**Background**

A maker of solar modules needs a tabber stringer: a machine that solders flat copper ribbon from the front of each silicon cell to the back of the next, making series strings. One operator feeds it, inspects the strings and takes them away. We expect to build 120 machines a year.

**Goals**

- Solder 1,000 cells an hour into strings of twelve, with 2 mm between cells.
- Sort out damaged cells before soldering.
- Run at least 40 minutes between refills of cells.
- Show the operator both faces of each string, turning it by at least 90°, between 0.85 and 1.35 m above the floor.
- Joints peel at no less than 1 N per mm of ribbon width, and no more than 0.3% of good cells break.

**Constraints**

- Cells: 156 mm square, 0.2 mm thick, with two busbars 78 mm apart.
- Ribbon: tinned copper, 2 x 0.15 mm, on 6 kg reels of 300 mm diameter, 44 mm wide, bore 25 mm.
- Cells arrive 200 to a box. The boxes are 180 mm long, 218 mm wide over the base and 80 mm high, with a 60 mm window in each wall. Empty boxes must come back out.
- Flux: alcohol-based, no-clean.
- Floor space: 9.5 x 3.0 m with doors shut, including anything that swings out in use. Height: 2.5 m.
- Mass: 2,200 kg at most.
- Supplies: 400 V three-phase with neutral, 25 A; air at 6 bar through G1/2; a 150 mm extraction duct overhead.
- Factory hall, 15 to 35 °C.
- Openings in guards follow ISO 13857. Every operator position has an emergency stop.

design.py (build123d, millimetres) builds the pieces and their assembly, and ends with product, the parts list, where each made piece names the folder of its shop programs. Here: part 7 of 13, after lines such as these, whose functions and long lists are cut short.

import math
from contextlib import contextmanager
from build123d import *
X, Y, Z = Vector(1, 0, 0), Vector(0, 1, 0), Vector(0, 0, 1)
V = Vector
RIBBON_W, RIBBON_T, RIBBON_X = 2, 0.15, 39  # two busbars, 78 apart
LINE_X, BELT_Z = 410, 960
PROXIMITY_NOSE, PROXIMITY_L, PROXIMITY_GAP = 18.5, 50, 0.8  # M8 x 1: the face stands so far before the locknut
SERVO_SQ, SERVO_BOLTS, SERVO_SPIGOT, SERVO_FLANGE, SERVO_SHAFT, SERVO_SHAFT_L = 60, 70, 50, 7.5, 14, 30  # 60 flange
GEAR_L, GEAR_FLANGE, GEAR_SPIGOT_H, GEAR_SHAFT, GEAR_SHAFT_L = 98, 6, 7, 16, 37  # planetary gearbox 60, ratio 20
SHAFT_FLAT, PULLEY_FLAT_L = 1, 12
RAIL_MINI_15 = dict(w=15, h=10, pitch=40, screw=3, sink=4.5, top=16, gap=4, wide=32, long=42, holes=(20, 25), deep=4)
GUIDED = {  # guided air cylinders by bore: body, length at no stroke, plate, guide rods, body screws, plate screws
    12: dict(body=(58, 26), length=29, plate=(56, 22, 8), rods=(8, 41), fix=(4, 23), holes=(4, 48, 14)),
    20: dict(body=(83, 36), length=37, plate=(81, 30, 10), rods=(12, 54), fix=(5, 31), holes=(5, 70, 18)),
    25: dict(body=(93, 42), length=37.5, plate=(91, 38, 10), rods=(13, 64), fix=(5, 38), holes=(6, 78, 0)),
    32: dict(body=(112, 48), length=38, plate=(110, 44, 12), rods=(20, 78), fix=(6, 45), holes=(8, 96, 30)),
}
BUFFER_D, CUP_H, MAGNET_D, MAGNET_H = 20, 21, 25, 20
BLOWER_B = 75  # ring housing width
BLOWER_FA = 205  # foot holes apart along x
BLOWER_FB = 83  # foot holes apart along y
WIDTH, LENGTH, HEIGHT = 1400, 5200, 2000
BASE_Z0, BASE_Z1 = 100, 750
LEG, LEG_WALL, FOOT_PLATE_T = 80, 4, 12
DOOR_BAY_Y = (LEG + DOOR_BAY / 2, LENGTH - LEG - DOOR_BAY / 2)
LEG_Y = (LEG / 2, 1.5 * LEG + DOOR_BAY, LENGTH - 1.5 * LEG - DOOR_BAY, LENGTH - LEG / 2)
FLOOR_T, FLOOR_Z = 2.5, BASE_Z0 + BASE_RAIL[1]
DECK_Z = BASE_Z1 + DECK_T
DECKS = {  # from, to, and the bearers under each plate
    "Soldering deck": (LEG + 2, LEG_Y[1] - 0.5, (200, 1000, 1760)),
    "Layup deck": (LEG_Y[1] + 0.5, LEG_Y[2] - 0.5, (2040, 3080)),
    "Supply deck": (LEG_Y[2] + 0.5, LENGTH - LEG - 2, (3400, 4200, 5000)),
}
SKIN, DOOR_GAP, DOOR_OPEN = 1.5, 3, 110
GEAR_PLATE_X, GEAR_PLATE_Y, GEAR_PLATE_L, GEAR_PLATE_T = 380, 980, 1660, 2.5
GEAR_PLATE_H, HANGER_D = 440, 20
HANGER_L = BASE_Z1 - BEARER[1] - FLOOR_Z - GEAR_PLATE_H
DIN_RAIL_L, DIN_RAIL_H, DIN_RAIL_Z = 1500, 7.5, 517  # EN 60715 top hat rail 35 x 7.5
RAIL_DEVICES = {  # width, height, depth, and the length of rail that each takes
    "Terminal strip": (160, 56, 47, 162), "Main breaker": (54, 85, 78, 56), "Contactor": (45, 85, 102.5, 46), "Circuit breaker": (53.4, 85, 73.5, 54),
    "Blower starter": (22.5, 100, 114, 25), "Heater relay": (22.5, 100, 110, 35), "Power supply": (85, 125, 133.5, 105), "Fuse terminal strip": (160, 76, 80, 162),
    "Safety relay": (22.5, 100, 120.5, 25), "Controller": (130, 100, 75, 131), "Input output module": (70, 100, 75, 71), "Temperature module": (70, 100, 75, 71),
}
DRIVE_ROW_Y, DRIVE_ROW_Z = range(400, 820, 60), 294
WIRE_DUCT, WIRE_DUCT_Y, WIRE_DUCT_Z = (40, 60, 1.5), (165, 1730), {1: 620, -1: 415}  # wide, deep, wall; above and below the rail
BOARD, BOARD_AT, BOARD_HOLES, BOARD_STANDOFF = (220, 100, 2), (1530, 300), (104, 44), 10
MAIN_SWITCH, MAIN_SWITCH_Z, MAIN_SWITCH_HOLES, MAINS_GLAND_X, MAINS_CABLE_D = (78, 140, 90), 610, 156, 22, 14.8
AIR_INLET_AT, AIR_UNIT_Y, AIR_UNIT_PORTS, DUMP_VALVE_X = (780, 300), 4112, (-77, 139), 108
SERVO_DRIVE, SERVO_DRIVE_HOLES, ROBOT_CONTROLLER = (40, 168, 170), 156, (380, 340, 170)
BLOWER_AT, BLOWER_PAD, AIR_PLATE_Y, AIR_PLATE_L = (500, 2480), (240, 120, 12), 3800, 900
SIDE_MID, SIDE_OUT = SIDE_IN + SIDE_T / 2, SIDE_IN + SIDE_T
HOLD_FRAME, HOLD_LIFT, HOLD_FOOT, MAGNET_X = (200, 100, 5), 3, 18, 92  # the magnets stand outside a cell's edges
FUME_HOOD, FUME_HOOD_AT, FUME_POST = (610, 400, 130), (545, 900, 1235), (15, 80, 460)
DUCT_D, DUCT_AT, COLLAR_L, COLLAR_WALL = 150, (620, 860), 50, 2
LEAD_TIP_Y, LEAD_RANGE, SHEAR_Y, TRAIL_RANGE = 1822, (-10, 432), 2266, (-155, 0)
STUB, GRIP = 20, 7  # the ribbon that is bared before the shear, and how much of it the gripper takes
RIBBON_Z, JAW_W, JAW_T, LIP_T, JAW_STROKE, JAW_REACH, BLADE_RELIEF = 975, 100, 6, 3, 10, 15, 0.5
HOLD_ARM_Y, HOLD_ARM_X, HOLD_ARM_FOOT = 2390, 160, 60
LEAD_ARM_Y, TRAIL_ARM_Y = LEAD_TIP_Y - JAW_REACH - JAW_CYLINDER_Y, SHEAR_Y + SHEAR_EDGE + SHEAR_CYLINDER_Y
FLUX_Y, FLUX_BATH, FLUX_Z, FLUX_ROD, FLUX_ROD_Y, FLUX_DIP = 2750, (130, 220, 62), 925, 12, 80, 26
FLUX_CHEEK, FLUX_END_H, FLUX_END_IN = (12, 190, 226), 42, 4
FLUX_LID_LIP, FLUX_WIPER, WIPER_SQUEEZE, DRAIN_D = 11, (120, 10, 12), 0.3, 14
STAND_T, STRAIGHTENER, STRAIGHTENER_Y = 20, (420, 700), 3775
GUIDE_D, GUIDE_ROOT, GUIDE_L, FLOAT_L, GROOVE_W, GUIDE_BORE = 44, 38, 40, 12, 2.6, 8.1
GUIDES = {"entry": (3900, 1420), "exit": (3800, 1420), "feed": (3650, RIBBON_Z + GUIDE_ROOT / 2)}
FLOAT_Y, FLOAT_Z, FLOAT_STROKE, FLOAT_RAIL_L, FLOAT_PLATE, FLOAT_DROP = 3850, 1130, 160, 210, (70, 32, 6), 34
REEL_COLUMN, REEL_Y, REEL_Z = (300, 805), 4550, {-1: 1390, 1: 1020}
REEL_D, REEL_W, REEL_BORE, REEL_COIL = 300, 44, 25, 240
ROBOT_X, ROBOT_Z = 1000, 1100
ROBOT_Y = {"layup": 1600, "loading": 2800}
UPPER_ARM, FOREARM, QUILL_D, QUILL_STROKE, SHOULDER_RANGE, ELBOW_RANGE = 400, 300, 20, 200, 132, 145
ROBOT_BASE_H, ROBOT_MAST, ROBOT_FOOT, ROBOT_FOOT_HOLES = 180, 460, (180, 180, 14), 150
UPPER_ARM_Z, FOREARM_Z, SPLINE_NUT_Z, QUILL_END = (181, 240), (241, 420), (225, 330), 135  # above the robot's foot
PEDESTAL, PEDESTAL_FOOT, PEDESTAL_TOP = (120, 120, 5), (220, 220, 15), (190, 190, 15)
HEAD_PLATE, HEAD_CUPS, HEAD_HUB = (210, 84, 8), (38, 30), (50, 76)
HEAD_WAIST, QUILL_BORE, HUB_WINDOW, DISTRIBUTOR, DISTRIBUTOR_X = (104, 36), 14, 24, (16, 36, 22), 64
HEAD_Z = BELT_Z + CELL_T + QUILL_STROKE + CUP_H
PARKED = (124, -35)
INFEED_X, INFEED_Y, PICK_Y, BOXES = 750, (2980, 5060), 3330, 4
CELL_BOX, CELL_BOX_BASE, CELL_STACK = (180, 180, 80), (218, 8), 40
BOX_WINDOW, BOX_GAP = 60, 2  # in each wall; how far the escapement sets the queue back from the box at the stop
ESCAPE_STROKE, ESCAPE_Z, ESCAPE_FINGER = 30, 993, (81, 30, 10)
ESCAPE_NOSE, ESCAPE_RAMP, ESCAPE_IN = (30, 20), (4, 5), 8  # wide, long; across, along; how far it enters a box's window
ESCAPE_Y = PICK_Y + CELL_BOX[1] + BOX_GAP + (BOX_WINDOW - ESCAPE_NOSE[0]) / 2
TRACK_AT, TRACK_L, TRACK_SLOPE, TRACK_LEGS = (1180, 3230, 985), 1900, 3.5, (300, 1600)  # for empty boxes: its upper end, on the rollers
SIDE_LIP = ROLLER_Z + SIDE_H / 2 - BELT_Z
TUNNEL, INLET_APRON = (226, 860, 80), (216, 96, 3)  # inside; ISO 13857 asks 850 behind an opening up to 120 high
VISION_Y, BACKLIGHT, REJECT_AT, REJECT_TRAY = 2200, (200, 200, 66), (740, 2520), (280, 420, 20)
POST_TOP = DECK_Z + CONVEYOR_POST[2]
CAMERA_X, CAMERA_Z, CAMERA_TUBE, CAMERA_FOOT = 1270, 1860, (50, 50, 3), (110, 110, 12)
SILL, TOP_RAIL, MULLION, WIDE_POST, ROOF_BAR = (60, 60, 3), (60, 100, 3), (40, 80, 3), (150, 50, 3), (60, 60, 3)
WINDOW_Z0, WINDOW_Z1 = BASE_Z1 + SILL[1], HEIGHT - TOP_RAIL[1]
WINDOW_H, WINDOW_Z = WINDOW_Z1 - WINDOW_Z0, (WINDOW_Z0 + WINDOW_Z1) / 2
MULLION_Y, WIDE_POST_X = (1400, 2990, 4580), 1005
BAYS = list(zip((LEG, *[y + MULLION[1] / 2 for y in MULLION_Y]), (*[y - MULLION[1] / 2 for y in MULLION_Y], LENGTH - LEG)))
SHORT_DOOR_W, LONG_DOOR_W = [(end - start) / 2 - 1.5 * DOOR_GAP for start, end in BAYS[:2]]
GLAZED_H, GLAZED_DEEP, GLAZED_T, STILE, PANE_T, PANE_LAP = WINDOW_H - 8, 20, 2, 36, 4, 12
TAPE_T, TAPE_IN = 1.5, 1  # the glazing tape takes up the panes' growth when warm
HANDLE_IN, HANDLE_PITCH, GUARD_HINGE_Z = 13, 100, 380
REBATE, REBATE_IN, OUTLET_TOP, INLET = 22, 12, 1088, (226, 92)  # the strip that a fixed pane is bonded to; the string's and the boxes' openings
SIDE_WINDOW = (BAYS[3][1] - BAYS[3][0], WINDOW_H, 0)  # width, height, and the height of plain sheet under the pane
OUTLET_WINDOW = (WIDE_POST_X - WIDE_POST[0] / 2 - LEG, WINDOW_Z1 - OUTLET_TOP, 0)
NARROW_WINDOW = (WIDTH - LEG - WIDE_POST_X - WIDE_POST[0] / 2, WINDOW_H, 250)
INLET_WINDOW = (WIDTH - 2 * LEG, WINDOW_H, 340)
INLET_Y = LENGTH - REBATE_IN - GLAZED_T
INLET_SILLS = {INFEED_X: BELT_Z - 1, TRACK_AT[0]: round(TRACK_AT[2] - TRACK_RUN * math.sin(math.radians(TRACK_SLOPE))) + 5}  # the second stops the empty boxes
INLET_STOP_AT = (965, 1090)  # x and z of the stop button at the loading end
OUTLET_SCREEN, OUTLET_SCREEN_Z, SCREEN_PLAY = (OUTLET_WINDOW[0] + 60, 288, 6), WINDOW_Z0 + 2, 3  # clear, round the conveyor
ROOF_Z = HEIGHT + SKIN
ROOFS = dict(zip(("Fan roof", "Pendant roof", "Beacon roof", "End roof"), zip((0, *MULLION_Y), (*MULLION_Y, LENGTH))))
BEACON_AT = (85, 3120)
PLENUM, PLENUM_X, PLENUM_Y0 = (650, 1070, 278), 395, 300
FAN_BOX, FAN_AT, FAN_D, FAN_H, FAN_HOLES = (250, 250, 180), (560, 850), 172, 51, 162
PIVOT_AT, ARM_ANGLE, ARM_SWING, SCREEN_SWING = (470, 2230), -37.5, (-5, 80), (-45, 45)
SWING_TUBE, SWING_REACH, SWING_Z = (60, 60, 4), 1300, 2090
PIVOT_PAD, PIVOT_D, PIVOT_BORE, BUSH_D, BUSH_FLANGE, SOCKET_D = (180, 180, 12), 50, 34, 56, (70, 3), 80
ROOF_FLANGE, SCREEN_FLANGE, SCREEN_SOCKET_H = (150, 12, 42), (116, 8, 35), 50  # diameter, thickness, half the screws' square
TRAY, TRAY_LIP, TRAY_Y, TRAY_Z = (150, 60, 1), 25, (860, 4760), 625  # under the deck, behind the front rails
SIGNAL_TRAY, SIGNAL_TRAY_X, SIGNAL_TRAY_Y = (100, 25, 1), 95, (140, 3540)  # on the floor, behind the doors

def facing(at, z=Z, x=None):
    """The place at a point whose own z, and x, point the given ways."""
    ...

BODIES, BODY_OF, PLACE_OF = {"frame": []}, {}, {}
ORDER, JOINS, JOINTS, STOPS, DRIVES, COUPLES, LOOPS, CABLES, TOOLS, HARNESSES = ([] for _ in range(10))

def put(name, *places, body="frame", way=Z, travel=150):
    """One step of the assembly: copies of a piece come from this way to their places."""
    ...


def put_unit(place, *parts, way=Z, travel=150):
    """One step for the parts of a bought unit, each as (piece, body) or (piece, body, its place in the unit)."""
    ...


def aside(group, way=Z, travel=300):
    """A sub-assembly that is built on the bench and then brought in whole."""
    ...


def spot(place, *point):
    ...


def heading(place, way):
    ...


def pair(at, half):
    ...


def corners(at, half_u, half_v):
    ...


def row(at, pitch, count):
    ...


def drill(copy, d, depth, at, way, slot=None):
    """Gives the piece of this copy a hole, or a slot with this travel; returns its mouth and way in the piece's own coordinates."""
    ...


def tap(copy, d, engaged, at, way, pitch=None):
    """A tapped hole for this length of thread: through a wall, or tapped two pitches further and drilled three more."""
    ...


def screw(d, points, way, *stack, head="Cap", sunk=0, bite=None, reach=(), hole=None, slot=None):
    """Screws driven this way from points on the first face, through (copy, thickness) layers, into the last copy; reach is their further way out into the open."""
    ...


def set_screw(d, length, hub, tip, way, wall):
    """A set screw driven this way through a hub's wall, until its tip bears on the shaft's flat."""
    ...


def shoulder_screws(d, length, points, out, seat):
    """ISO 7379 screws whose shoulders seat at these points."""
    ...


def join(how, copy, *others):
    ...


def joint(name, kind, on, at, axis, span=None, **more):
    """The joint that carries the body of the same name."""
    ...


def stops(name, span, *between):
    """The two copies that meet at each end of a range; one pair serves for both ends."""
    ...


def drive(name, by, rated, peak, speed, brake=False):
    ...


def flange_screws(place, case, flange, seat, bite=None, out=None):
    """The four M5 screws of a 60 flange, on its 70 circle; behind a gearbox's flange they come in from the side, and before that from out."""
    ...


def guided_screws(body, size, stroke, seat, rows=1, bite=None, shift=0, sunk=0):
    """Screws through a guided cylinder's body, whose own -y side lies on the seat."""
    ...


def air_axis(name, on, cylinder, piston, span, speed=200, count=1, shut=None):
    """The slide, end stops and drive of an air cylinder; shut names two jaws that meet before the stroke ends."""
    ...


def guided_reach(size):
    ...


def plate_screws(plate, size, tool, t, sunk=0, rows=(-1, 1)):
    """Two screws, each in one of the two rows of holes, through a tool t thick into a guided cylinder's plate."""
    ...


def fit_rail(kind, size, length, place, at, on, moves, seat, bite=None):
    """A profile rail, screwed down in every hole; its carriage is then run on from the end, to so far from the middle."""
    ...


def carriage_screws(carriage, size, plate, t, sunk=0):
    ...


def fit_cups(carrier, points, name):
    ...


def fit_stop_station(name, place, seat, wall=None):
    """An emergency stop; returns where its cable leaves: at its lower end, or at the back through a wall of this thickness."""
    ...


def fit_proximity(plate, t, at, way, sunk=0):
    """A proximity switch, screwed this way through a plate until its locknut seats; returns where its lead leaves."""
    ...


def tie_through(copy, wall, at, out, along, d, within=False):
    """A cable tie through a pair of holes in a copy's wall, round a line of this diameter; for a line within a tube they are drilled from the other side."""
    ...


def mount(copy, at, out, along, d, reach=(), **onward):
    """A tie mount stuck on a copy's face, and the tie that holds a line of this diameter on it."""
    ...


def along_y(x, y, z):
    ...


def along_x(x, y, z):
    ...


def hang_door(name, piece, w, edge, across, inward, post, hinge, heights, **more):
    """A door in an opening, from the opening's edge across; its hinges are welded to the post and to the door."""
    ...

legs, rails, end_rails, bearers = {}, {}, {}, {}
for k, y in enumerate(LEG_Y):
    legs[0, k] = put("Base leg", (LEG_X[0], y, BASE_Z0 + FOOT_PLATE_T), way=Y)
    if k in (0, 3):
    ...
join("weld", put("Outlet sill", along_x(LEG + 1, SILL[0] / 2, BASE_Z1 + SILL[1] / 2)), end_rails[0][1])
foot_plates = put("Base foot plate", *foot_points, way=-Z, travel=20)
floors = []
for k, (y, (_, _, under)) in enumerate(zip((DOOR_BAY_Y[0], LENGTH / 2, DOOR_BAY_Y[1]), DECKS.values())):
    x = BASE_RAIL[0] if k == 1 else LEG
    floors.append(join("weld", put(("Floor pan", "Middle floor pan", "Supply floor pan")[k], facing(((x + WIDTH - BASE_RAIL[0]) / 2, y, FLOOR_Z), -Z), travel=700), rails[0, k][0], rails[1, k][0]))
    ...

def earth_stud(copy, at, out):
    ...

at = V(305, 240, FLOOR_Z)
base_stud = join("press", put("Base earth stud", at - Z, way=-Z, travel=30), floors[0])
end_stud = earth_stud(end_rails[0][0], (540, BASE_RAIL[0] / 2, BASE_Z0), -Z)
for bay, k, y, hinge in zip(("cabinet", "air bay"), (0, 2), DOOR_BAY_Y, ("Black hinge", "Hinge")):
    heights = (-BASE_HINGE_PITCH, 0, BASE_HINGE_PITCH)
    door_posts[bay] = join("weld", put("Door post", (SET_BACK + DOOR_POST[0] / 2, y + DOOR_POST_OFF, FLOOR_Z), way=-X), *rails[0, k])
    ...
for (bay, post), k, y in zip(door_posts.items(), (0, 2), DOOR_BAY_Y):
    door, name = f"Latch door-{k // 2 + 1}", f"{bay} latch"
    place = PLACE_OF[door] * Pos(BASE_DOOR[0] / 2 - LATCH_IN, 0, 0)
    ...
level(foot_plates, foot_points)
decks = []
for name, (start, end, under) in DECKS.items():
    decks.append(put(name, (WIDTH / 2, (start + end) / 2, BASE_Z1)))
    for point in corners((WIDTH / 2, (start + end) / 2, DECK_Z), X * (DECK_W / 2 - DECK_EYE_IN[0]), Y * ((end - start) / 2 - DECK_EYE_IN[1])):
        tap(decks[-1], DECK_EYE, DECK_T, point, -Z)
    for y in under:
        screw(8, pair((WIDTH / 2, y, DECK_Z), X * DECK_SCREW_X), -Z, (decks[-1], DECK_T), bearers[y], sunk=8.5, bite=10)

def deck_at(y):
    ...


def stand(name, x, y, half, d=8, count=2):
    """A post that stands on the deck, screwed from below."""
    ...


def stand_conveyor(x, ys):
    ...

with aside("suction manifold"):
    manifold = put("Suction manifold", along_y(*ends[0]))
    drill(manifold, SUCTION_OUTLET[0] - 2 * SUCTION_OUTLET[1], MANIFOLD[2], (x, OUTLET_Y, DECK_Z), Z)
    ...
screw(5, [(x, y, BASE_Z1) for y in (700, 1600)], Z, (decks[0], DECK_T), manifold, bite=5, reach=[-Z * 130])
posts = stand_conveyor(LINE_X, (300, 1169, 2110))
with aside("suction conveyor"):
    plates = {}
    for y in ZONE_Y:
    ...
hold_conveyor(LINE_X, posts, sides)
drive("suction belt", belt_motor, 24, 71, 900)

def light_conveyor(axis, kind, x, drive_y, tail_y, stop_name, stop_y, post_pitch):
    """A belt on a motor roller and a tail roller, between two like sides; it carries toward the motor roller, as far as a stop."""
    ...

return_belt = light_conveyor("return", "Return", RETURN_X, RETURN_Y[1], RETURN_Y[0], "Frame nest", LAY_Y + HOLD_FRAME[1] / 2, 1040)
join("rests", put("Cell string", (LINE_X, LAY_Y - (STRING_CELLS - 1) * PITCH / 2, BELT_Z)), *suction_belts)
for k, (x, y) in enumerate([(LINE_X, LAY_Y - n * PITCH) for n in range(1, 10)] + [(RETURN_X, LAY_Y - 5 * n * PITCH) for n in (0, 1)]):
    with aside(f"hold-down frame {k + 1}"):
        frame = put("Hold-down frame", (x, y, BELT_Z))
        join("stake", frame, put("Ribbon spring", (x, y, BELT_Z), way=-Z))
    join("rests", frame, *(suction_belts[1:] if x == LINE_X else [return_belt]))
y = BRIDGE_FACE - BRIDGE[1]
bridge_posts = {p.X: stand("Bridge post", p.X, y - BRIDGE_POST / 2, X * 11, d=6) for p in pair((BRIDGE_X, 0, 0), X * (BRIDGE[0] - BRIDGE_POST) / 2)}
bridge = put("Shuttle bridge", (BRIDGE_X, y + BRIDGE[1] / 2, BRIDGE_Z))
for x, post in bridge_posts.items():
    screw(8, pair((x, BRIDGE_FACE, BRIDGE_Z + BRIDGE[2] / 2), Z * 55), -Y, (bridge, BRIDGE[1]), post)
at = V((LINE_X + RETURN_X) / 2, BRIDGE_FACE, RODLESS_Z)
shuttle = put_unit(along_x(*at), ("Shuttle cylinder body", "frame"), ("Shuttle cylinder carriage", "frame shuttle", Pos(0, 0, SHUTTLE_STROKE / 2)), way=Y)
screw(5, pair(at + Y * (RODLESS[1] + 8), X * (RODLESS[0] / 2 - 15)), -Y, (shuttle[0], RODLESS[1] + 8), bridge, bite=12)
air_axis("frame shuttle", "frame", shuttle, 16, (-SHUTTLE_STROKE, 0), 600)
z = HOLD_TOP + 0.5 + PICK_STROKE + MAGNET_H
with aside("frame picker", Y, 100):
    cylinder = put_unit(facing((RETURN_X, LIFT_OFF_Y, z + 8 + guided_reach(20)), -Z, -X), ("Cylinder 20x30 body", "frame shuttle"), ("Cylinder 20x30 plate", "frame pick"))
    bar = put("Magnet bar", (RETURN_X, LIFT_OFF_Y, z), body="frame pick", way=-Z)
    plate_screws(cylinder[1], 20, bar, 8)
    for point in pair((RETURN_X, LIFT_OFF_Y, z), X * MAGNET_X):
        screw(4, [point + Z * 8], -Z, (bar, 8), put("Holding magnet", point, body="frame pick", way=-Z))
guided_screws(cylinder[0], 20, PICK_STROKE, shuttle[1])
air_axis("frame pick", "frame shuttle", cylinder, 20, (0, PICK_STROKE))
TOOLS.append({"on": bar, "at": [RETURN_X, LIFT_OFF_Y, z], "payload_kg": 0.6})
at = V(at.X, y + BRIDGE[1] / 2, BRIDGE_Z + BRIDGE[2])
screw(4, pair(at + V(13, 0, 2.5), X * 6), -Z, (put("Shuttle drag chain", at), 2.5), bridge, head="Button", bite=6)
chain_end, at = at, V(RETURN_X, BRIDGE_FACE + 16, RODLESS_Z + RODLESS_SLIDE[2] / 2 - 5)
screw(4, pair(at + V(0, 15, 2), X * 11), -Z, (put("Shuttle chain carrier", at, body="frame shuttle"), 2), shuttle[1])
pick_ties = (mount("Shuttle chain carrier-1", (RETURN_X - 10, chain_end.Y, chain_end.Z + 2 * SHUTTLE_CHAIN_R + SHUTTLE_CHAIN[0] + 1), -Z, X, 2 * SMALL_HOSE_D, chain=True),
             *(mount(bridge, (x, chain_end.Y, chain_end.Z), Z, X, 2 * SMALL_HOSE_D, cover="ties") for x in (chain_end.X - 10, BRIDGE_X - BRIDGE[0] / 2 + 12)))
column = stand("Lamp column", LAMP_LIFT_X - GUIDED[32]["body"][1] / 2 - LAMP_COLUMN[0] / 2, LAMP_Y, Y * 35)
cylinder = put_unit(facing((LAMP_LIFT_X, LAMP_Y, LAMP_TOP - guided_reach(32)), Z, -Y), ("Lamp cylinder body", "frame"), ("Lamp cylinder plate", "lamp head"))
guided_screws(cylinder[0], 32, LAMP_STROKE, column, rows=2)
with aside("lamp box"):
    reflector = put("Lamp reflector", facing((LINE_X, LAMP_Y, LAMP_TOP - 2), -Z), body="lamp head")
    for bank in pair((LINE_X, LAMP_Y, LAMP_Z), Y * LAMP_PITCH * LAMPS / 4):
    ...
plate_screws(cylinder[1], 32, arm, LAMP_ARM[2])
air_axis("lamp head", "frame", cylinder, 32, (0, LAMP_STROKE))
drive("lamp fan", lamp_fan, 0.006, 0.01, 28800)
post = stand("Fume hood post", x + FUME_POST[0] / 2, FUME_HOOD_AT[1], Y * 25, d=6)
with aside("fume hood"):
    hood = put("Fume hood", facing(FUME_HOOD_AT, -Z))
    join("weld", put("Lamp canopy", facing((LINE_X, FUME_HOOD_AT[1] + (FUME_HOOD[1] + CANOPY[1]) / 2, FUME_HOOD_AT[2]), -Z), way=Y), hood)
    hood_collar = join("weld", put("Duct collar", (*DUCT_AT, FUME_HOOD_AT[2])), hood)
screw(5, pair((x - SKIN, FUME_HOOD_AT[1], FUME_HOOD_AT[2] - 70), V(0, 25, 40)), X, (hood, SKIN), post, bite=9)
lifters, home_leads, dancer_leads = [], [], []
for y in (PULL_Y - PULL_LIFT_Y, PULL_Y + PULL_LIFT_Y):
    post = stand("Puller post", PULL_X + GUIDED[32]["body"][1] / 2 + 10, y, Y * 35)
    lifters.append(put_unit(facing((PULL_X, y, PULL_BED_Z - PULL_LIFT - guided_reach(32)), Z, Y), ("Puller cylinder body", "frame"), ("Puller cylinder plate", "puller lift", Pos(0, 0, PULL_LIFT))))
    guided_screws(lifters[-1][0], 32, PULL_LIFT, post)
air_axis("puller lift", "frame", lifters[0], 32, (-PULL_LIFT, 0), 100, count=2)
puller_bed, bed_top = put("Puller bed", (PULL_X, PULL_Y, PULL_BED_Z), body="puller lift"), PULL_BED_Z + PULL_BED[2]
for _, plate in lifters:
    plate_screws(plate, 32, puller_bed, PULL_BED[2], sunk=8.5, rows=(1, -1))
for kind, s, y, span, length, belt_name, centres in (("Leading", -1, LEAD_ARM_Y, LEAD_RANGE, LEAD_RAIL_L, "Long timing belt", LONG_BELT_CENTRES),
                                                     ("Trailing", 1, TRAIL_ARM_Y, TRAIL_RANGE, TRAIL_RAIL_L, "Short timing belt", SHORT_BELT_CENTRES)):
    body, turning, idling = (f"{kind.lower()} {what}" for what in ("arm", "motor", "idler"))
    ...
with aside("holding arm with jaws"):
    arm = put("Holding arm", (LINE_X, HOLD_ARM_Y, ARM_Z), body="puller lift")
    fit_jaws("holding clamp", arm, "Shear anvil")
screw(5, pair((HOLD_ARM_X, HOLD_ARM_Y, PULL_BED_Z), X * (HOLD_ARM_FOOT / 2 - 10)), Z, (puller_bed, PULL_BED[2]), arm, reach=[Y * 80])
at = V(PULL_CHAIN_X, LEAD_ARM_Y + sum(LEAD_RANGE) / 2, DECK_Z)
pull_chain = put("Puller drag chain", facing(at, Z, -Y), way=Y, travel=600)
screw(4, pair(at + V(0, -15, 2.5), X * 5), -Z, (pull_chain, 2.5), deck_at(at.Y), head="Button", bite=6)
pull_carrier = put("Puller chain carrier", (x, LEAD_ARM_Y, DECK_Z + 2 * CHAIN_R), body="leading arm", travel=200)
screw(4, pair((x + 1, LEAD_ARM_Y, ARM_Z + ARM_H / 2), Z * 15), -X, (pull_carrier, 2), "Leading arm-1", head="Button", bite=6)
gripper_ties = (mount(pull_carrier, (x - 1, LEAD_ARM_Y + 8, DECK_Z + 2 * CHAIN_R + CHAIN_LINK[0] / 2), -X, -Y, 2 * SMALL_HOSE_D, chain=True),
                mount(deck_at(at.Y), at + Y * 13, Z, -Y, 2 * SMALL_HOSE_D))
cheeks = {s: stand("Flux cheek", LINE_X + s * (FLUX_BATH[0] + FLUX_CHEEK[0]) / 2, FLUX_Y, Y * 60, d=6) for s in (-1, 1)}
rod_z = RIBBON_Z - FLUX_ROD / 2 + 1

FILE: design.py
with aside("flux bath"):
    bath = put("Flux bath", (LINE_X, FLUX_Y, FLUX_Z))
    bath_ends = put("Flux bath end", *[facing((LINE_X, FLUX_Y + s * (FLUX_BATH[1] / 2 - FLUX_END_IN), FLUX_Z + SKIN), Y * -s, X * s) for s in (-1, 1)])
    join("weld", bath, *bath_ends)  # TIG, tight all round
    rods = put("Flux rod", *[along_x(LINE_X, FLUX_Y + k * FLUX_ROD_Y, rod_z - FLUX_DIP * (k == 0)) for k in (-1, 0, 1)])
    join("weld", bath, *rods)
    at = V(LINE_X, FLUX_Y + FLUX_ROD_Y, FLUX_Z)
    drill(bath, 8, SKIN, at, Z)
    drain = join("weld", put("Flux drain cock", at, way=-Z), bath)
    wiper_y = FLUX_Y - FLUX_BATH[1] / 2 + FLUX_END_IN + SKIN + FLUX_WIPER[1] / 2  # the ribbons leave between two felts, from which the flux runs back
    join("glue", put("Flux wiper", (LINE_X, wiper_y, RIBBON_Z + WIPER_SQUEEZE - FLUX_WIPER[2])), bath_ends[0])
for rod in rods[::2]:
    for s, cheek in cheeks.items():
        screw(5, [PLACE_OF[rod].position + X * s * (FLUX_BATH[0] / 2 + FLUX_CHEEK[0])], X * -s, (cheek, FLUX_CHEEK[0]), (bath, SKIN), rod)
with aside("flux bath lid"):
    lid = join("rests", put("Flux bath lid", (LINE_X, FLUX_Y, FLUX_Z + FLUX_BATH[2])), bath)
    join("glue", put("Flux wiper", (LINE_X, wiper_y, RIBBON_Z), way=-Z), lid)


# ---- Straightener and reels: one ribbon runs on each face of the two plates
def fit_guide(name, piece, length, at, out, seat):
    """A grooved roller that turns on an ISO 7379 shoulder screw."""
    put(piece, facing(at, out), body=name, way=out)
    shoulder_screws(8, length, [at], out, seat)
    joint(name, "hinge", BODY_OF[seat], at, X)


straightener = stand("Straightener plate", LINE_X, STRAIGHTENER_Y, Y * 170, count=3)
reel_column = stand("Reel column", LINE_X, REEL_Y, Y * 120, count=3)
for n, s in ((1, -1), (2, 1)):
    x, out, dy = LINE_X + s * STAND_T / 2, X * s, 10 * s  # the two sets are staggered, so that their screws pass each other in the plate
    for name, (y, z) in GUIDES.items():
        fit_guide(f"{name} roller {n}", "Guide roller", GUIDE_L, V(x, y + dy, z), out, straightener)
    dancer, y, top = f"dancer {n}", FLOAT_Y + dy, RAIL_MINI_15["top"]
    _, carriage = fit_rail("Dancer", RAIL_MINI_15, FLOAT_RAIL_L, facing((x, y, FLOAT_Z + FLOAT_STROKE / 2), out, Z), -FLOAT_STROKE / 2, "frame", dancer, straightener)
    plate = put("Dancer plate", facing((x + s * top, y, FLOAT_Z - 13), out, Z), body=dancer, way=out)
    carriage_screws(carriage, RAIL_MINI_15, plate, FLOAT_PLATE[2], sunk=3.3)
    fit_guide(f"floating roller {n}", "Floating roller", FLOAT_L, V(x + s * (top + FLOAT_PLATE[2]), y, FLOAT_Z - FLOAT_DROP), out, plate)
    points = pair((x, y, FLOAT_Z - 13 + FLOAT_STROKE / 2), Z * (FLOAT_STROKE + FLOAT_PLATE[0] + BUFFER_D) / 2)
    for point in points:
        tap(straightener, 6, 9, point, -out)
    joint(dancer, "slide", "frame", V(x, y, FLOAT_Z), Z, (0, FLOAT_STROKE), holds_by="load")
    stops(dancer, (0, FLOAT_STROKE), *[(plate, buffer) for buffer in put("End buffer", *[facing(p, out) for p in points], way=out)])
    at = V(x - s * STAND_T, y + s * (RAIL_MINI_15["w"] + 9) / 2, FLOAT_Z + FLOAT_STROKE - 25)  # the raised dancer calls for ribbon
    dancer_leads.append(fit_proximity(straightener, STAND_T, at, out, STAND_T + RAIL_MINI_15["gap"] - PROXIMITY_NOSE - PROXIMITY_GAP))

    reel, place = f"reel {n}", facing((LINE_X - s * STAND_T / 2, REEL_Y, REEL_Z[s]), out, Z)
    drill(reel_column, SERVO_SPIGOT, STAND_T, place.position, out)
    motor = put_unit(place, ("Reel gearmotor case", "frame"), ("Reel gearmotor shaft", reel), way=-out)
    flange_screws(place, motor[0], GEAR_FLANGE, reel_column, out=out * -250)
    seat = place * Pos(0, 0, STAND_T / 2 + RIBBON_X - REEL_W / 2)
    arbor = put("Reel arbor", seat, body=reel, way=out)
    set_screw(5, 5, arbor, spot(seat, GEAR_SHAFT / 2 - SHAFT_FLAT, 0, 5), -Z, (REEL_BORE - GEAR_SHAFT) / 2 + SHAFT_FLAT)
    screw(8, [spot(seat, 0, 0, REEL_W)], -out, (put("Ribbon reel", seat, body=reel, way=out), 1), arbor, head="Knob")
    joint(reel, "hinge", "frame", place.position, X)
    drive(reel, motor, 12, 36, 900)
    r, x = GUIDE_ROOT / 2 + 0.6, LINE_X + s * RIBBON_X
    (entry_y, entry_z), (exit_y, _), (feed_y, feed_z) = [(v + dy, w) for v, w in GUIDES.values()]
    CABLES.append({"d": 1.2, "finish": "tin", "through": [
        ["frame", [x, REEL_Y, REEL_Z[s] + REEL_COIL / 2], -Y], ["frame", [x, entry_y, entry_z + r], -Y], ["frame", [x, entry_y - r, entry_z], -Z],
        [dancer, [x, y + r, FLOAT_Z - FLOAT_DROP], -Z], [dancer, [x, y, FLOAT_Z - FLOAT_DROP - r], -Y], [dancer, [x, y - r, FLOAT_Z - FLOAT_DROP], Z],
        ["frame", [x, exit_y + r, entry_z], Z], ["frame", [x, exit_y, entry_z + r], -Y], ["frame", [x, exit_y - r, entry_z], -Z],
        ["frame", [x, feed_y + r, feed_z], -Z], ["frame", [x, feed_y, feed_z - r], -Y],
        ["frame", [x, FLUX_Y + FLUX_ROD_Y, RIBBON_Z + 0.6], -Y], ["frame", [x, FLUX_Y, rod_z - FLUX_DIP - FLUX_ROD / 2], -Y], ["frame", [x, FLUX_Y - FLUX_ROD_Y, RIBBON_Z + 0.6], -Y],
        ["puller lift", [x, HOLD_ARM_Y + 40, RIBBON_Z + 0.6], -Y], ["trailing arm", [x, TRAIL_ARM_Y + 40, RIBBON_Z + 0.6], -Y], ["leading arm", [x, LEAD_TIP_Y - GRIP, RIBBON_Z + 0.6], -Y]]})


# ---- Cell infeed: the first box stands at the end stop, and the escapement holds the queue off it. The loading robot lifts it out when it is empty,
# and sets it on the track that runs back to the loading end; the escapement then lets the queue move up by one box.
infeed_belt = light_conveyor("infeed", "Infeed", INFEED_X, *INFEED_Y, "Belt end stop", PICK_Y - CELL_BOX[1] / 2, 1680)
points = [V(INFEED_X, PICK_Y + k * (CELL_BOX[1] + BOX_GAP), BELT_Z) for k in range(BOXES)]
boxes = [join("rests", box, infeed_belt) for box in put("Cell box", *points)]
for stack, box in zip(put("Cell stack", *[p + Z * CELL_BOX_BASE[1] for p in points]), boxes):
    join("rests", stack, box)
at = V(INFEED_X + CELL_BOX[0] / 2 - ESCAPE_IN + ESCAPE_NOSE[1] + ESCAPE_FINGER[2] + guided_reach(20) + ESCAPE_STROKE, ESCAPE_Y, ESCAPE_Z)
post = stand("Escapement post", at.X + (GUIDED[20]["length"] + ESCAPE_STROKE) / 2, at.Y, Y * 18, d=6)
with aside("escapement slide", Z, 150):
    cylinder = put_unit(facing(at, -X, -Y), ("Cylinder 20x30 body", "frame"), ("Cylinder 20x30 plate", "escapement", Pos(0, 0, ESCAPE_STROKE)))
    plate_screws(cylinder[1], 20, put("Escapement stop", PLACE_OF[cylinder[1]] * Pos(0, 0, guided_reach(20)), body="escapement", way=-X), ESCAPE_FINGER[2])
guided_screws(cylinder[0], 20, ESCAPE_STROKE, post)
air_axis("escapement", "frame", cylinder, 20, (-ESCAPE_STROKE, 0))
box_track = put("Empty box track", TRACK_AT)
screw(8, [(TRACK_AT[0], TRACK_AT[1] + y, DECK_Z + 5) for y in TRACK_LEGS], -Z, (box_track, 5), decks[2], bite=12, hole=10)  # ISO 273 coarse: the legs stand far apart

# ---- Vision station and reject boxes
post = stand_conveyor(ROBOT_X, [VISION_Y])[VISION_Y]
screw(6, pair((ROBOT_X, VISION_Y, POST_TOP + 4), X * SIDE_MID), -Z, (put("Backlight table", (ROBOT_X, VISION_Y, POST_TOP)), 4), post, bite=8)
posts = stand_conveyor(REJECT_AT[0], (REJECT_AT[1] - 120, REJECT_AT[1] + 120))
tray = put("Reject tray", (*REJECT_AT, POST_TOP))
for s, (y, post) in zip((-1, 1), posts.items()):
    screw(6, [(REJECT_AT[0] + s * SIDE_MID, y, POST_TOP + SKIN)], -Z, (tray, SKIN), post)
for box in put("Cell box", *pair((*REJECT_AT, POST_TOP + SKIN), Y * 100)):
    join("rests", box, tray)
with aside("camera stand"):
    foot = put("Camera foot", (CAMERA_X, VISION_Y, DECK_Z))
    post = join("weld", put("Camera post", (CAMERA_X, VISION_Y, DECK_Z + CAMERA_FOOT[2])), foot)
    boom = join("weld", put("Camera boom", along_x(ROBOT_X - 50, VISION_Y, CAMERA_Z + CAMERA_TUBE[1] / 2)), post)
    screw(5, pair((ROBOT_X, VISION_Y, CAMERA_Z - 4), X * 34), Z, (put("Camera", (ROBOT_X, VISION_Y, CAMERA_Z), way=-Z), 4), boom, bite=6)
screw(8, corners((CAMERA_X, VISION_Y, DECK_Z + CAMERA_FOOT[2]), X * 41, Y * 41), -Z, (foot, CAMERA_FOOT[2]), deck_at(VISION_Y), bite=14)


# ---- Robots: their controllers' safe zones keep arm and head 100 inside the guard
def arm_angles(robot, x, y):
    """Shoulder and elbow angles, from straight toward -x, that bring a robot's quill over a point."""
    u, v = ROBOT_X - x, ROBOT_Y[robot] - y
    elbow = math.acos((u * u + v * v - UPPER_ARM ** 2 - FOREARM ** 2) / (2 * UPPER_ARM * FOREARM)) * (-1 if robot == "layup" else 1)
    shoulder = math.atan2(v, u) - math.atan2(FOREARM * math.sin(elbow), UPPER_ARM + FOREARM * math.cos(elbow))
    return math.degrees(shoulder), math.degrees(elbow)


DRAWN = {"layup": PARKED, "loading": arm_angles("loading", INFEED_X, PICK_Y)}


def reach_to(robot, x, y):
    """The same as joint values, with the head kept square to the line."""
    shoulder, elbow = (round(a - b, 2) for a, b in zip(arm_angles(robot, x, y), DRAWN[robot]))
    return {f"{robot} shoulder": shoulder, f"{robot} elbow": elbow, f"{robot} wrist": -shoulder - elbow}


for robot, (shoulder, elbow) in DRAWN.items():
    y = ROBOT_Y[robot]
    names = [f"{robot} {part}" for part in ("shoulder", "elbow", "wrist", "quill")]
    with aside(f"{robot} pedestal"):
        foot = put("Pedestal foot", (ROBOT_X, y, DECK_Z))
        tube = join("weld", put("Pedestal tube", (ROBOT_X, y, DECK_Z + PEDESTAL_FOOT[2])), foot)
        top = join("weld", put("Pedestal top", (ROBOT_X, y, ROBOT_Z - PEDESTAL_TOP[2])), tube)
    screw(10, corners((ROBOT_X, y, DECK_Z + PEDESTAL_FOOT[2]), X * 90, Y * 90), -Z, (foot, PEDESTAL_FOOT[2]), deck_at(y), bite=15)
    place = facing((ROBOT_X, y, ROBOT_Z), Z, -X)
    upper = Rot(0, 0, shoulder)
    fore = upper * Pos(UPPER_ARM, 0, 0) * Rot(0, 0, elbow)
    wrist = fore * Pos(FOREARM, 0, 0) * Rot(0, 0, 180 - shoulder - elbow)
    links = put_unit(place, ("Robot base", "frame"), *zip(("Robot upper arm", "Robot forearm", "Robot spline nut", "Robot quill"), names, (upper, fore, wrist, wrist)))
    for out in (-X, X):
        screw(8, pair(V(ROBOT_X, y, ROBOT_Z + ROBOT_FOOT[2]) + out * ROBOT_FOOT_HOLES / 2, Y * ROBOT_FOOT_HOLES / 2), -Z, (links[0], ROBOT_FOOT[2]), top, reach=[out * 120, Z * 900])
    at = spot(place * wrist, 0, 0, HEAD_Z - ROBOT_Z)
    with aside(f"{robot} head", -Z, 50):
        plate = put("Head plate", at, body=names[3])
        hub = put("Head hub", at + Z * HEAD_PLATE[2], body=names[3])
        screw(5, pair(at, Y * 18), Z, (plate, HEAD_PLATE[2]), hub)
        fit_cups(plate, corners(at, X * HEAD_CUPS[0], Y * HEAD_CUPS[1]), "Flat cup")
        tap(plate, 5, 6, at, Z)
        put("Bernoulli chuck", at, body=names[3], way=-Z)
        drill(hub, HUB_WINDOW, HEAD_HUB[0], at + V(HEAD_HUB[0] / 2, 0, HEAD_PLATE[2] + 22), -X)
        point = at + V(DISTRIBUTOR_X, 0, HEAD_PLATE[2])
        tap(plate, 5, 6, point, -Z)
        put("Vacuum distributor", point, body=names[3])
        for point in pair(at, X * MAGNET_X) * (robot == "layup"):  # the layup head also carries the hold-down frames
            screw(4, [point + Z * HEAD_PLATE[2]], -Z, (plate, HEAD_PLATE[2]), put("Holding magnet", point, body=names[3], way=-Z))
    set_screw(6, 12, hub, spot(place * wrist, QUILL_D / 2 - SHAFT_FLAT, 0, QUILL_END + 16), -X, (HEAD_HUB[0] - QUILL_D) / 2 + SHAFT_FLAT)
    joint(names[0], "hinge", "frame", spot(place, 0, 0, UPPER_ARM_Z[0]), Z, (round(-SHOULDER_RANGE - shoulder, 1), round(SHOULDER_RANGE - shoulder, 1)))
    joint(names[1], "hinge", names[0], spot(place * fore, 0, 0, FOREARM_Z[0]), Z, (round(-ELBOW_RANGE - elbow, 1), round(ELBOW_RANGE - elbow, 1)))
    joint(names[2], "hinge", names[1], spot(place * wrist, 0, 0, FOREARM_Z[0]), Z, (-360, 360))
    joint(names[3], "slide", names[2], spot(place * wrist, 0, 0, FOREARM_Z[0]), Z, (-QUILL_STROKE, 0))
    stops(names[3], (-QUILL_STROKE, 0), (links[4], links[3]))
    for k, (rated, peak, speed) in enumerate(((50, 140, 360), (25, 70, 600), (2, 6, 2000), (100, 300, 1000))):
        drive(names[k], (links[min(k, 2)], links[k + 1]), rated, peak, speed, brake=k == 3)  # the forearm holds the motors of wrist and quill
    DRIVES[-1]["with"] = names[2]  # on a ball screw spline the quill's motor also turns with the wrist
    TOOLS.append({"on": plate, "at": at, "payload_kg": 1})
    CABLES.append({"d": 26, "finish": "#55555c plastic", "through": [  # the conduit that the robot comes with, between swivels on its mast and forearm
        ["frame", spot(place, 0, 0, ROBOT_MAST), Z], [names[0], spot(place * upper, UPPER_ARM / 2, 0, 715), heading(place * upper, X)], [names[1], spot(place * fore, 40, 0, FOREARM_Z[1]), -Z]]})


# ---- Switchgear, robot controllers, blower and air set: they go in from the rear, before its panels
def fix_plate(plate, floor, y, length, under):
    x = GEAR_PLATE_X + 24
    screw(5, pair((x, y, FLOOR_Z + GEAR_PLATE_T), Y * (length / 2 - 100)), -Z, (plate, GEAR_PLATE_T), floor, bite=8, hole=6.6)
    for at in under:
        hanger = put("Plate hanger", (x, at, FLOOR_Z + GEAR_PLATE_H), way=[X * 60, -Z * 100])
        screw(6, [(x, at, FLOOR_Z + GEAR_PLATE_H - GEAR_PLATE_T)], Z, (plate, GEAR_PLATE_T), (hanger, HANGER_L), bearers[at], bite=8)


def on_plate(y, z, out=0.0):
    return facing((GEAR_PLATE_X - out, y, z), -X, -Y)


cable_tray = put("Cable tray", (LEG, sum(TRAY_Y) / 2, TRAY_Z), way=[X * 20, -Z * 150, Y * LENGTH])
for k, middle in zip((0, 2), DOOR_BAY_Y):
    points = [p for p in row((LEG + TRAY[2], middle, TRAY_Z + 45), Y * 650, 3) if TRAY_Y[0] < p.Y < TRAY_Y[1]]
    screw(6, points, -X, (cable_tray, TRAY[2]), rails[0, k][1], head="Button", bite=11, reach=[X * 200, -Z * 100])
signal_tray = put("Signal tray", (SIGNAL_TRAY_X, sum(SIGNAL_TRAY_Y) / 2, FLOOR_Z), way=[Z * 100, Y * LENGTH])
for floor, y in zip(floors, (200, LENGTH / 2, 3480)):
    screw(5, [(SIGNAL_TRAY_X + 9, y, FLOOR_Z + SIGNAL_TRAY[2])], -Z, (signal_tray, SIGNAL_TRAY[2]), floor, head="Button", bite=7, hole=7)
place = facing((WIDTH, LEG_Y[1], MAIN_SWITCH_Z), X, Y)
main_switch = put_unit(place, ("Main switch", "frame"), ("Main switch handle", "main switch", Pos(0, 0, MAIN_SWITCH[2])), way=X, travel=LEG + 20)
screw(5, pair(spot(place, 0, 0, 4), Z * MAIN_SWITCH_HOLES / 2), -X, (main_switch[0], 4), legs[1, 1], bite=6)
drill(legs[1, 1], 30, LEG, place.position, -X)
joint("main switch", "hinge", "frame", spot(place, 0, 0, MAIN_SWITCH[2]), -X, (0, 90), holds_by=main_switch)
with aside("switchgear", X, 1300):
    gear_plate = put("Switchgear plate", (GEAR_PLATE_X, GEAR_PLATE_Y, FLOOR_Z))
    din_rail = put("Mounting rail", on_plate(GEAR_PLATE_Y, DIN_RAIL_Z, DIN_RAIL_H), way=-X)
    screw(5, row((GEAR_PLATE_X - 1, GEAR_PLATE_Y, DIN_RAIL_Z), Y * 480, 4), X, (din_rail, 1), gear_plate, head="Button", bite=7)
    ducts = {side: join("glue", put(name, on_plate(sum(WIRE_DUCT_Y) / 2, WIRE_DUCT_Z[side]), way=-X), gear_plate) for side, name in ((1, "Upper wire duct"), (-1, "Lower wire duct"))}
    ducts[0] = join("glue", put("Side wire duct", on_plate(WIRE_DUCT_Y[0] + WIRE_DUCT[0] / 2, sum(WIRE_DUCT_Z.values()) / 2) * Rot(0, 0, 90), way=-X), gear_plate)
    y = GEAR_PLATE_Y - DIN_RAIL_L / 2 + 6
    for name, count in (("Terminal strip", 1), ("Main breaker", 1), ("Contactor", 2), ("Circuit breaker", 4), ("Blower starter", 1), ("Heater relay", 6), ("Terminal strip", 1),
                        ("Power supply", 1), ("Fuse terminal strip", 1), ("Safety relay", 1), ("Controller", 1), ("Input output module", 1), ("Temperature module", 1)):
        for room in [RAIL_DEVICES[name][3]] * count:
            join("snap", put(name, on_plate(y + room / 2, DIN_RAIL_Z, DIN_RAIL_H), way=-X, travel=20), din_rail)
            y += room
    for y in DRIVE_ROW_Y:
        screw(4, pair((GEAR_PLATE_X - 4, y, DRIVE_ROW_Z), Z * SERVO_DRIVE_HOLES / 2), X, (put("Servo drive", on_plate(y, DRIVE_ROW_Z), way=-X), 4), gear_plate, bite=6)
    points = [p for q in row((GEAR_PLATE_X, *BOARD_AT), Y * BOARD_HOLES[0], 3) for p in pair(q, Z * BOARD_HOLES[1])]
    standoffs = put("Board standoff", *[facing(p, -X) for p in points], way=-X, travel=20)
    board = put("Interface board", on_plate(*BOARD_AT, BOARD_STANDOFF), way=-X)
    for point, standoff in zip(points, standoffs):
        tap(gear_plate, 3, 6, point, X)
        screw(3, [point - X * (BOARD_STANDOFF + BOARD[2])], X, (board, BOARD[2]), standoff, bite=4, hole=3.2)
fix_plate(gear_plate, floors[0], GEAR_PLATE_Y, GEAR_PLATE_L, DECKS["Soldering deck"][2][::2])

for y in (700, 1300):
    screw(5, pair((ROBOT_X, y, FLOOR_Z + 3), X * (ROBOT_CONTROLLER[0] / 2 + 13)), -Z, (put("Robot controller", (ROBOT_X, y, FLOOR_Z), way=X, travel=700), 3), floors[0], bite=7)
at = V(*BLOWER_AT, FLOOR_Z + BLOWER_PAD[2])
blower, _ = put_unit(at - Y * (BLOWER_B + 20 + BLOWER_FB / 2), ("Blower housing", "frame"), ("Blower motor", "frame"), way=X, travel=1100)
screw(8, corners(at + Z * 5, X * BLOWER_FA / 2, Y * BLOWER_FB / 2), -Z, (blower, 5), blower_pad, bite=11)
with aside("air set", X, 1300):
    air_plate = put("Air set plate", (GEAR_PLATE_X, AIR_PLATE_Y, FLOOR_Z))
    air_unit = put("Air service unit", on_plate(AIR_UNIT_Y, 480), way=-X)
    screw(5, pair((GEAR_PLATE_X - 3, AIR_UNIT_Y + 8, 480), Z * 40), X, (air_unit, 3), air_plate, bite=7)
    air_fittings = [put("Air unit fitting", PLACE_OF[air_unit] * facing((x, 0, 50), X * s), way=Y * -s, travel=20) for s, x in zip((-1, 1), AIR_UNIT_PORTS)]
    screw(5, pair((GEAR_PLATE_X - 25, AIR_PLATE_Y - 150, 480), Y * 145), X, (put("Valve terminal", on_plate(AIR_PLATE_Y - 150, 480), way=-X), 25), air_plate, sunk=5.5, bite=6)
fix_plate(air_plate, floors[2], AIR_PLATE_Y, AIR_PLATE_L, DECKS["Supply deck"][2][:2])


# ---- Guard: a welded cage with its doors, lowered over the finished deck
def glaze(kind, frame, place):
    how = dict(body=BODY_OF[frame], way=heading(place, Z), travel=100)
    tape = join("glue", put(f"{kind} tape", place * Pos(0, 0, GLAZED_T), **how), frame)
    join("glue", put(f"{kind} pane", place * Pos(0, 0, GLAZED_T + TAPE_T), **how), tape)


hose = join("clamp", put("Exhaust hose", (*DUCT_AT, FUME_HOOD_AT[2] + 5)), hood_collar)
with aside("guard", Z, 1300):
    uprights, sills, top_rails, end_bars, guard_doors, frames = {}, {}, {}, {}, [], []
    for side, (x, inward) in enumerate(((0, X), (WIDTH, -X))):
        s = inward.X
        uprights[side] = [put("Corner post" if side else "Outlet post", (x + s * LEG / 2, LEG / 2, BASE_Z1), way=-inward)]
        start = V(x + s * SILL[0] / 2, LENGTH - LEG if side else LEG, 0)
        sills[side] = put("Side sill", facing(start + Z * (BASE_Z1 + SILL[1] / 2), Y * s, inward), way=-inward)
        uprights[side] += put("Mullion", *[(x + s * MULLION[0] / 2, y, WINDOW_Z0) for y in MULLION_Y])
        top_rails[side] = put("Rear top rail" if side else "Side top rail", along_y(start.X, LEG, HEIGHT - TOP_RAIL[1] / 2), way=-inward)
        uprights[side].append(put("Corner post", (x + s * LEG / 2, LENGTH - LEG / 2, BASE_Z1), way=-inward))
        for upright in uprights[side]:
            join("weld", upright, sills[side], top_rails[side])
        for k, y in ((0, SILL[0] / 2), (4, LENGTH - SILL[0] / 2)):
            if not side:
                name, start = ("End sill", LEG) if k else ("Short sill", LEG + OUTLET_WINDOW[0])
                end_bars[k] = put(name, along_x(start, y, BASE_Z1 + SILL[1] / 2), way=X), put("End top rail", along_x(LEG, y, HEIGHT - TOP_RAIL[1] / 2), way=X)
            join("weld", uprights[side][k], *end_bars[k][(side, k) == (0, 0):])  # the short sill stops at the string's opening
    wide_post = join("weld", put("Wide post", (WIDE_POST_X, WIDE_POST[1] / 2, WINDOW_Z0), way=-Y), *end_bars[0])
    z = HEIGHT - ROOF_BAR[1] / 2
    plenum_bars = put("Plenum bar", along_x(TOP_RAIL[0], PLENUM_Y0 - ROOF_BAR[0] / 2, z), facing((TOP_RAIL[0], MULLION_Y[0], z), X, -Y))
    roof_bars = put("Roof bar", *[along_x(TOP_RAIL[0], y, z) for y in (*[PIVOT_AT[1] + s * (PIVOT_PAD[1] + ROOF_BAR[0]) / 2 for s in (-1, 1)], *MULLION_Y[1:])])
    for bar in plenum_bars + roof_bars:
        join("weld", bar, *top_rails.values())
    pivot_pad = join("weld", put("Pivot pad", (*PIVOT_AT, HEIGHT - PIVOT_PAD[2])), *roof_bars[:2])
    for kind, size, at, inward, between in (
            ("Side", SIDE_WINDOW, (0, sum(BAYS[3]) / 2), X, uprights[0][3:]), ("Side", SIDE_WINDOW, (WIDTH, sum(BAYS[3]) / 2), -X, uprights[1][3:]),
            ("Outlet", OUTLET_WINDOW, (LEG + OUTLET_WINDOW[0] / 2, 0), Y, (uprights[0][0], wide_post)),
            ("Narrow", NARROW_WINDOW, (WIDTH - LEG - NARROW_WINDOW[0] / 2, 0), Y, (wide_post, uprights[1][0])),
            ("Inlet", INLET_WINDOW, (WIDTH / 2, LENGTH), -Y, (uprights[0][4], uprights[1][4]))):
        place = facing(V(*at, WINDOW_Z1 - size[1] / 2) + inward * REBATE_IN, inward, Z.cross(inward))
        frames.append((kind, size, join("weld", put(f"{kind} window frame", place, way=-inward), *between)))
    inlet_frame = frames[-1][2]
    join("weld", put("Inlet apron", (INFEED_X, INLET_Y - INLET_APRON[1] / 2, INLET_SILLS[INFEED_X] - INLET_APRON[2]), way=-Y), inlet_frame)  # it bridges the gap to the belt
    join("weld", put("Exit collar", along_y(TRACK_AT[0], INLET_Y + GLAZED_T, INLET_SILLS[TRACK_AT[0]] + INLET[1] / 2), way=Y), inlet_frame)  # it keeps arms off the lower reel
    for side, (x, inward) in enumerate(((0, X), (WIDTH, -X))):
        for k, bay in enumerate(("soldering", "layup", "supply")):
            kind, w = ("Long", LONG_DOOR_W) if k else ("Short", SHORT_DOOR_W)
            for n, across in enumerate((Y, -Y)):
                name = f"{'rear ' * side}{bay} door {n + 1}"
                first = {"after": {"pendant arm": ARM_SWING[1]}} if (side, k + n) == (0, 2) else {}  # the pendant hangs before these two
                guard_doors.append((kind, w, hang_door(name, f"{kind} guard door", w, V(x, BAYS[k][n], WINDOW_Z), across, inward, uprights[side][k + n], "Hinge", (-GUARD_HINGE_Z, GUARD_HINGE_Z), **first)))

    guard_stud = earth_stud(uprights[1][0], (WIDTH - LEG + 20, LEG, WINDOW_Z0 + 90), Y)

    # After coating: panes on elastic glazing tape, handles, and the doors' interlocks
    for kind, size, frame in frames:
        glaze(f"{kind} window", frame, PLACE_OF[frame] * Pos(0, size[2] / 2, 0))
    for kind, w, door in guard_doors:
        place, body = PLACE_OF[door], BODY_OF[door]
        inward = heading(place, Z)
        glaze(f"{kind} door", door, place)
        handle = put("Door handle", place * Pos(w / 2 - HANDLE_IN, 0, 0), body=body, way=-inward)
        screw(5, pair(spot(place, w / 2 - HANDLE_IN, 0, GLAZED_T), Z * HANDLE_PITCH / 2), -inward, (door, GLAZED_T), handle, head="Button", reach=[inward * 150])
        at = spot(place, w / 2 - 30, 0, 12) + Z * (GLAZED_H / 2 - GLAZED_T)
        tap(door, 4, 4, at, Z)
        put("Door switch magnet", facing(at, Z, Y), body=body, way=[-Z * 6, inward * 150])
    for side, (x, inward) in enumerate(((GLAZED_DEEP + 15, X), (WIDTH - GLAZED_DEEP - 15, -X))):
        for start, end in BAYS[:3]:
            at = V(x, (start + end) / 2, WINDOW_Z1 - 25)
            switch = put("Door safety switch", facing(at, Z, inward), way=inward)
            screw(4, pair(at - inward * 5, Y * 45), Z, (switch, 25), top_rails[side], bite=5, reach=[inward * 150])
    inlet_stop = fit_stop_station("inlet stop", facing((INLET_STOP_AT[0], INLET_Y + GLAZED_T, INLET_STOP_AT[1]), Y, -X), inlet_frame, GLAZED_T)
    guard_rails = list(top_rails.values())
    pendant_ties = [tie_through(roof_bars[0], ROOF_BAR[2], (x, PIVOT_AT[1] - PIVOT_PAD[1] / 2, HEIGHT - 40), Y, X, 14) for x in (640, 880)]
    fan_ties = [tie_through(plenum_bars[0], ROOF_BAR[2], (WIDTH - 110, PLENUM_Y0 - ROOF_BAR[0] / 2, HEIGHT - ROOF_BAR[1]), -Z, -Y, 7)] + [mount(uprights[1][0], (WIDTH - LEG, LEG - 20, high), -X, -Z, 7, reach=[Y * 60, Z * 1100]) for high in (1700, 1000)]
for side, x in enumerate((40, WIDTH - 40)):
    for k, ys in enumerate(((360, 1700), (LENGTH / 2,), (LENGTH - 1700, LENGTH - 360))):
        screw(8, [(x, y, WINDOW_Z0) for y in ys], -Z, (sills[side], SILL[1]), rails[side, k][1], sunk=SILL[1] - SILL[2], bite=10, reach=[Z * 800, X * (-100 if side else 100)])  # the heads bear on the lower wall
# No arm gets in at either end: a tunnel over the boxes, and a clear screen round the suction conveyor
at = V(INFEED_X, INLET_Y - 2 - TUNNEL[1] / 2, BELT_Z + SIDE_LIP)
tunnel = put("Box tunnel", at, way=[Z * 20, -Y * 750, Z * 1100])
for n, s in ((1, -1), (2, 1)):
    screw(4, [at + V(s * (SIDE_OUT - 7), s * 300, SKIN)], -Z, (tunnel, SKIN), f"Infeed side-{n}", head="Button")
at = V(LEG + OUTLET_WINDOW[0] / 2, 0, OUTLET_SCREEN_Z)
outlet_screen = put("Outlet screen", facing(at, -Y), way=[-Z * 230, -Y * 200])
for s, post in ((-1, uprights[0][0]), (1, wide_post)):
    points = pair(at + V(s * (OUTLET_SCREEN[0] / 2 - 15), -OUTLET_SCREEN[2], OUTLET_SCREEN[1] / 2), Z * 110)
    screw(5, points, Y, (outlet_screen, OUTLET_SCREEN[2]), post, head="Button", bite=6, hole=6.6)

# ---- Plenum, roof and fan
at = V(PLENUM_X, PLENUM_Y0 + PLENUM[1] / 2, HEIGHT - 2 - PLENUM[2])
with aside("plenum", Z, 400):
    plenum = put("Fume plenum", at)
    drill(plenum, DUCT_D - 2 * COLLAR_WALL, SKIN, (*DUCT_AT, at.Z), Z)
    join("clamp", hose, join("weld", put("Duct collar", (*DUCT_AT, at.Z - COLLAR_L), way=-Z), plenum))
    fan_ties.insert(0, tie_through(plenum, SKIN, (PLENUM_X + PLENUM[0] / 2, 560, HEIGHT - 50), X, -Y, 7))
for s, bar in zip((-1, 1), plenum_bars):
    screw(5, pair((PLENUM_X, at.Y + s * (PLENUM[1] / 2 - SKIN), z), X * 250), Y * s, (plenum, SKIN), bar, head="Button", bite=7)
roofs = {}
with aside("fan roof"):
    roofs["Fan roof"] = put("Fan roof", (WIDTH / 2, MULLION_Y[0] / 2, HEIGHT))
    drill(roofs["Fan roof"], 200, SKIN, (*FAN_AT, HEIGHT), Z)
    at = V(*FAN_AT, ROOF_Z + FAN_BOX[2])
    fan_box = join("weld", put("Fan box", facing(at, -Z)), roofs["Fan roof"])
    spigot = join("weld", put("Duct collar", at), fan_box)
    fan = put_unit(facing(at - Z * SKIN, -Z), ("Exhaust fan housing", "frame"), ("Exhaust fan rotor", "exhaust fan"), way=-Z, travel=250)
    screw(4, pair(at, X * FAN_HOLES / 2), -Z, (fan_box, SKIN), fan[0], head="Button")
joint("exhaust fan", "hinge", "frame", at, Z)
drive("exhaust fan", fan, 0.06, 0.1, 16800)
with aside("beacon roof"):
    roofs["Beacon roof"] = put("Beacon roof", (WIDTH / 2, sum(ROOFS["Beacon roof"]) / 2, HEIGHT))
    drill(roofs["Beacon roof"], 22.3, SKIN, (*BEACON_AT, HEIGHT), Z)
    put("Beacon", (*BEACON_AT, ROOF_Z))
    put("Panel nut", (*BEACON_AT, HEIGHT - 5), way=-Z)


def close_roof(name):
    start, end = ROOFS[name]
    roofs[name] = roofs.get(name) or put(name, (WIDTH / 2, (start + end) / 2, HEIGHT))
    for x, rail in zip((TOP_RAIL[0] / 2, WIDTH - TOP_RAIL[0] / 2), guard_rails):
        screw(5, pair((x, (start + end) / 2, ROOF_Z), Y * (end - start) * 0.3), -Z, (roofs[name], SKIN), rail, head="Button", bite=7)


for name in list(ROOFS)[:-1]:
    close_roof(name)

# ---- Pendant: each swivel is a steel pivot in a bronze bush, with a stop screw in a slot
swing = Pos(*PIVOT_AT, 0) * Rot(0, 0, ARM_ANGLE)
drop, along, back = swing * Pos(-SWING_REACH, 0, 0), heading(swing, X), heading(swing, Y)
drill(roofs["Pendant roof"], PIVOT_BORE, SKIN, (*PIVOT_AT, HEIGHT), Z)
drill(pivot_pad, PIVOT_BORE, PIVOT_PAD[2], (*PIVOT_AT, HEIGHT), -Z)
roof_socket = put("Roof socket", swing * Pos(0, 0, ROOF_Z))
roof_bush = join("press", put("Roof bush", swing * facing((0, 0, SWING_Z - 5 - BUSH_FLANGE[1]), -Z)), roof_socket)
screw(10, corners(spot(swing, 0, 0, ROOF_Z + ROOF_FLANGE[1]), along * ROOF_FLANGE[2], back * ROOF_FLANGE[2]), -Z, (roof_socket, ROOF_FLANGE[1]), (roofs["Pendant roof"], SKIN), pivot_pad, bite=17)
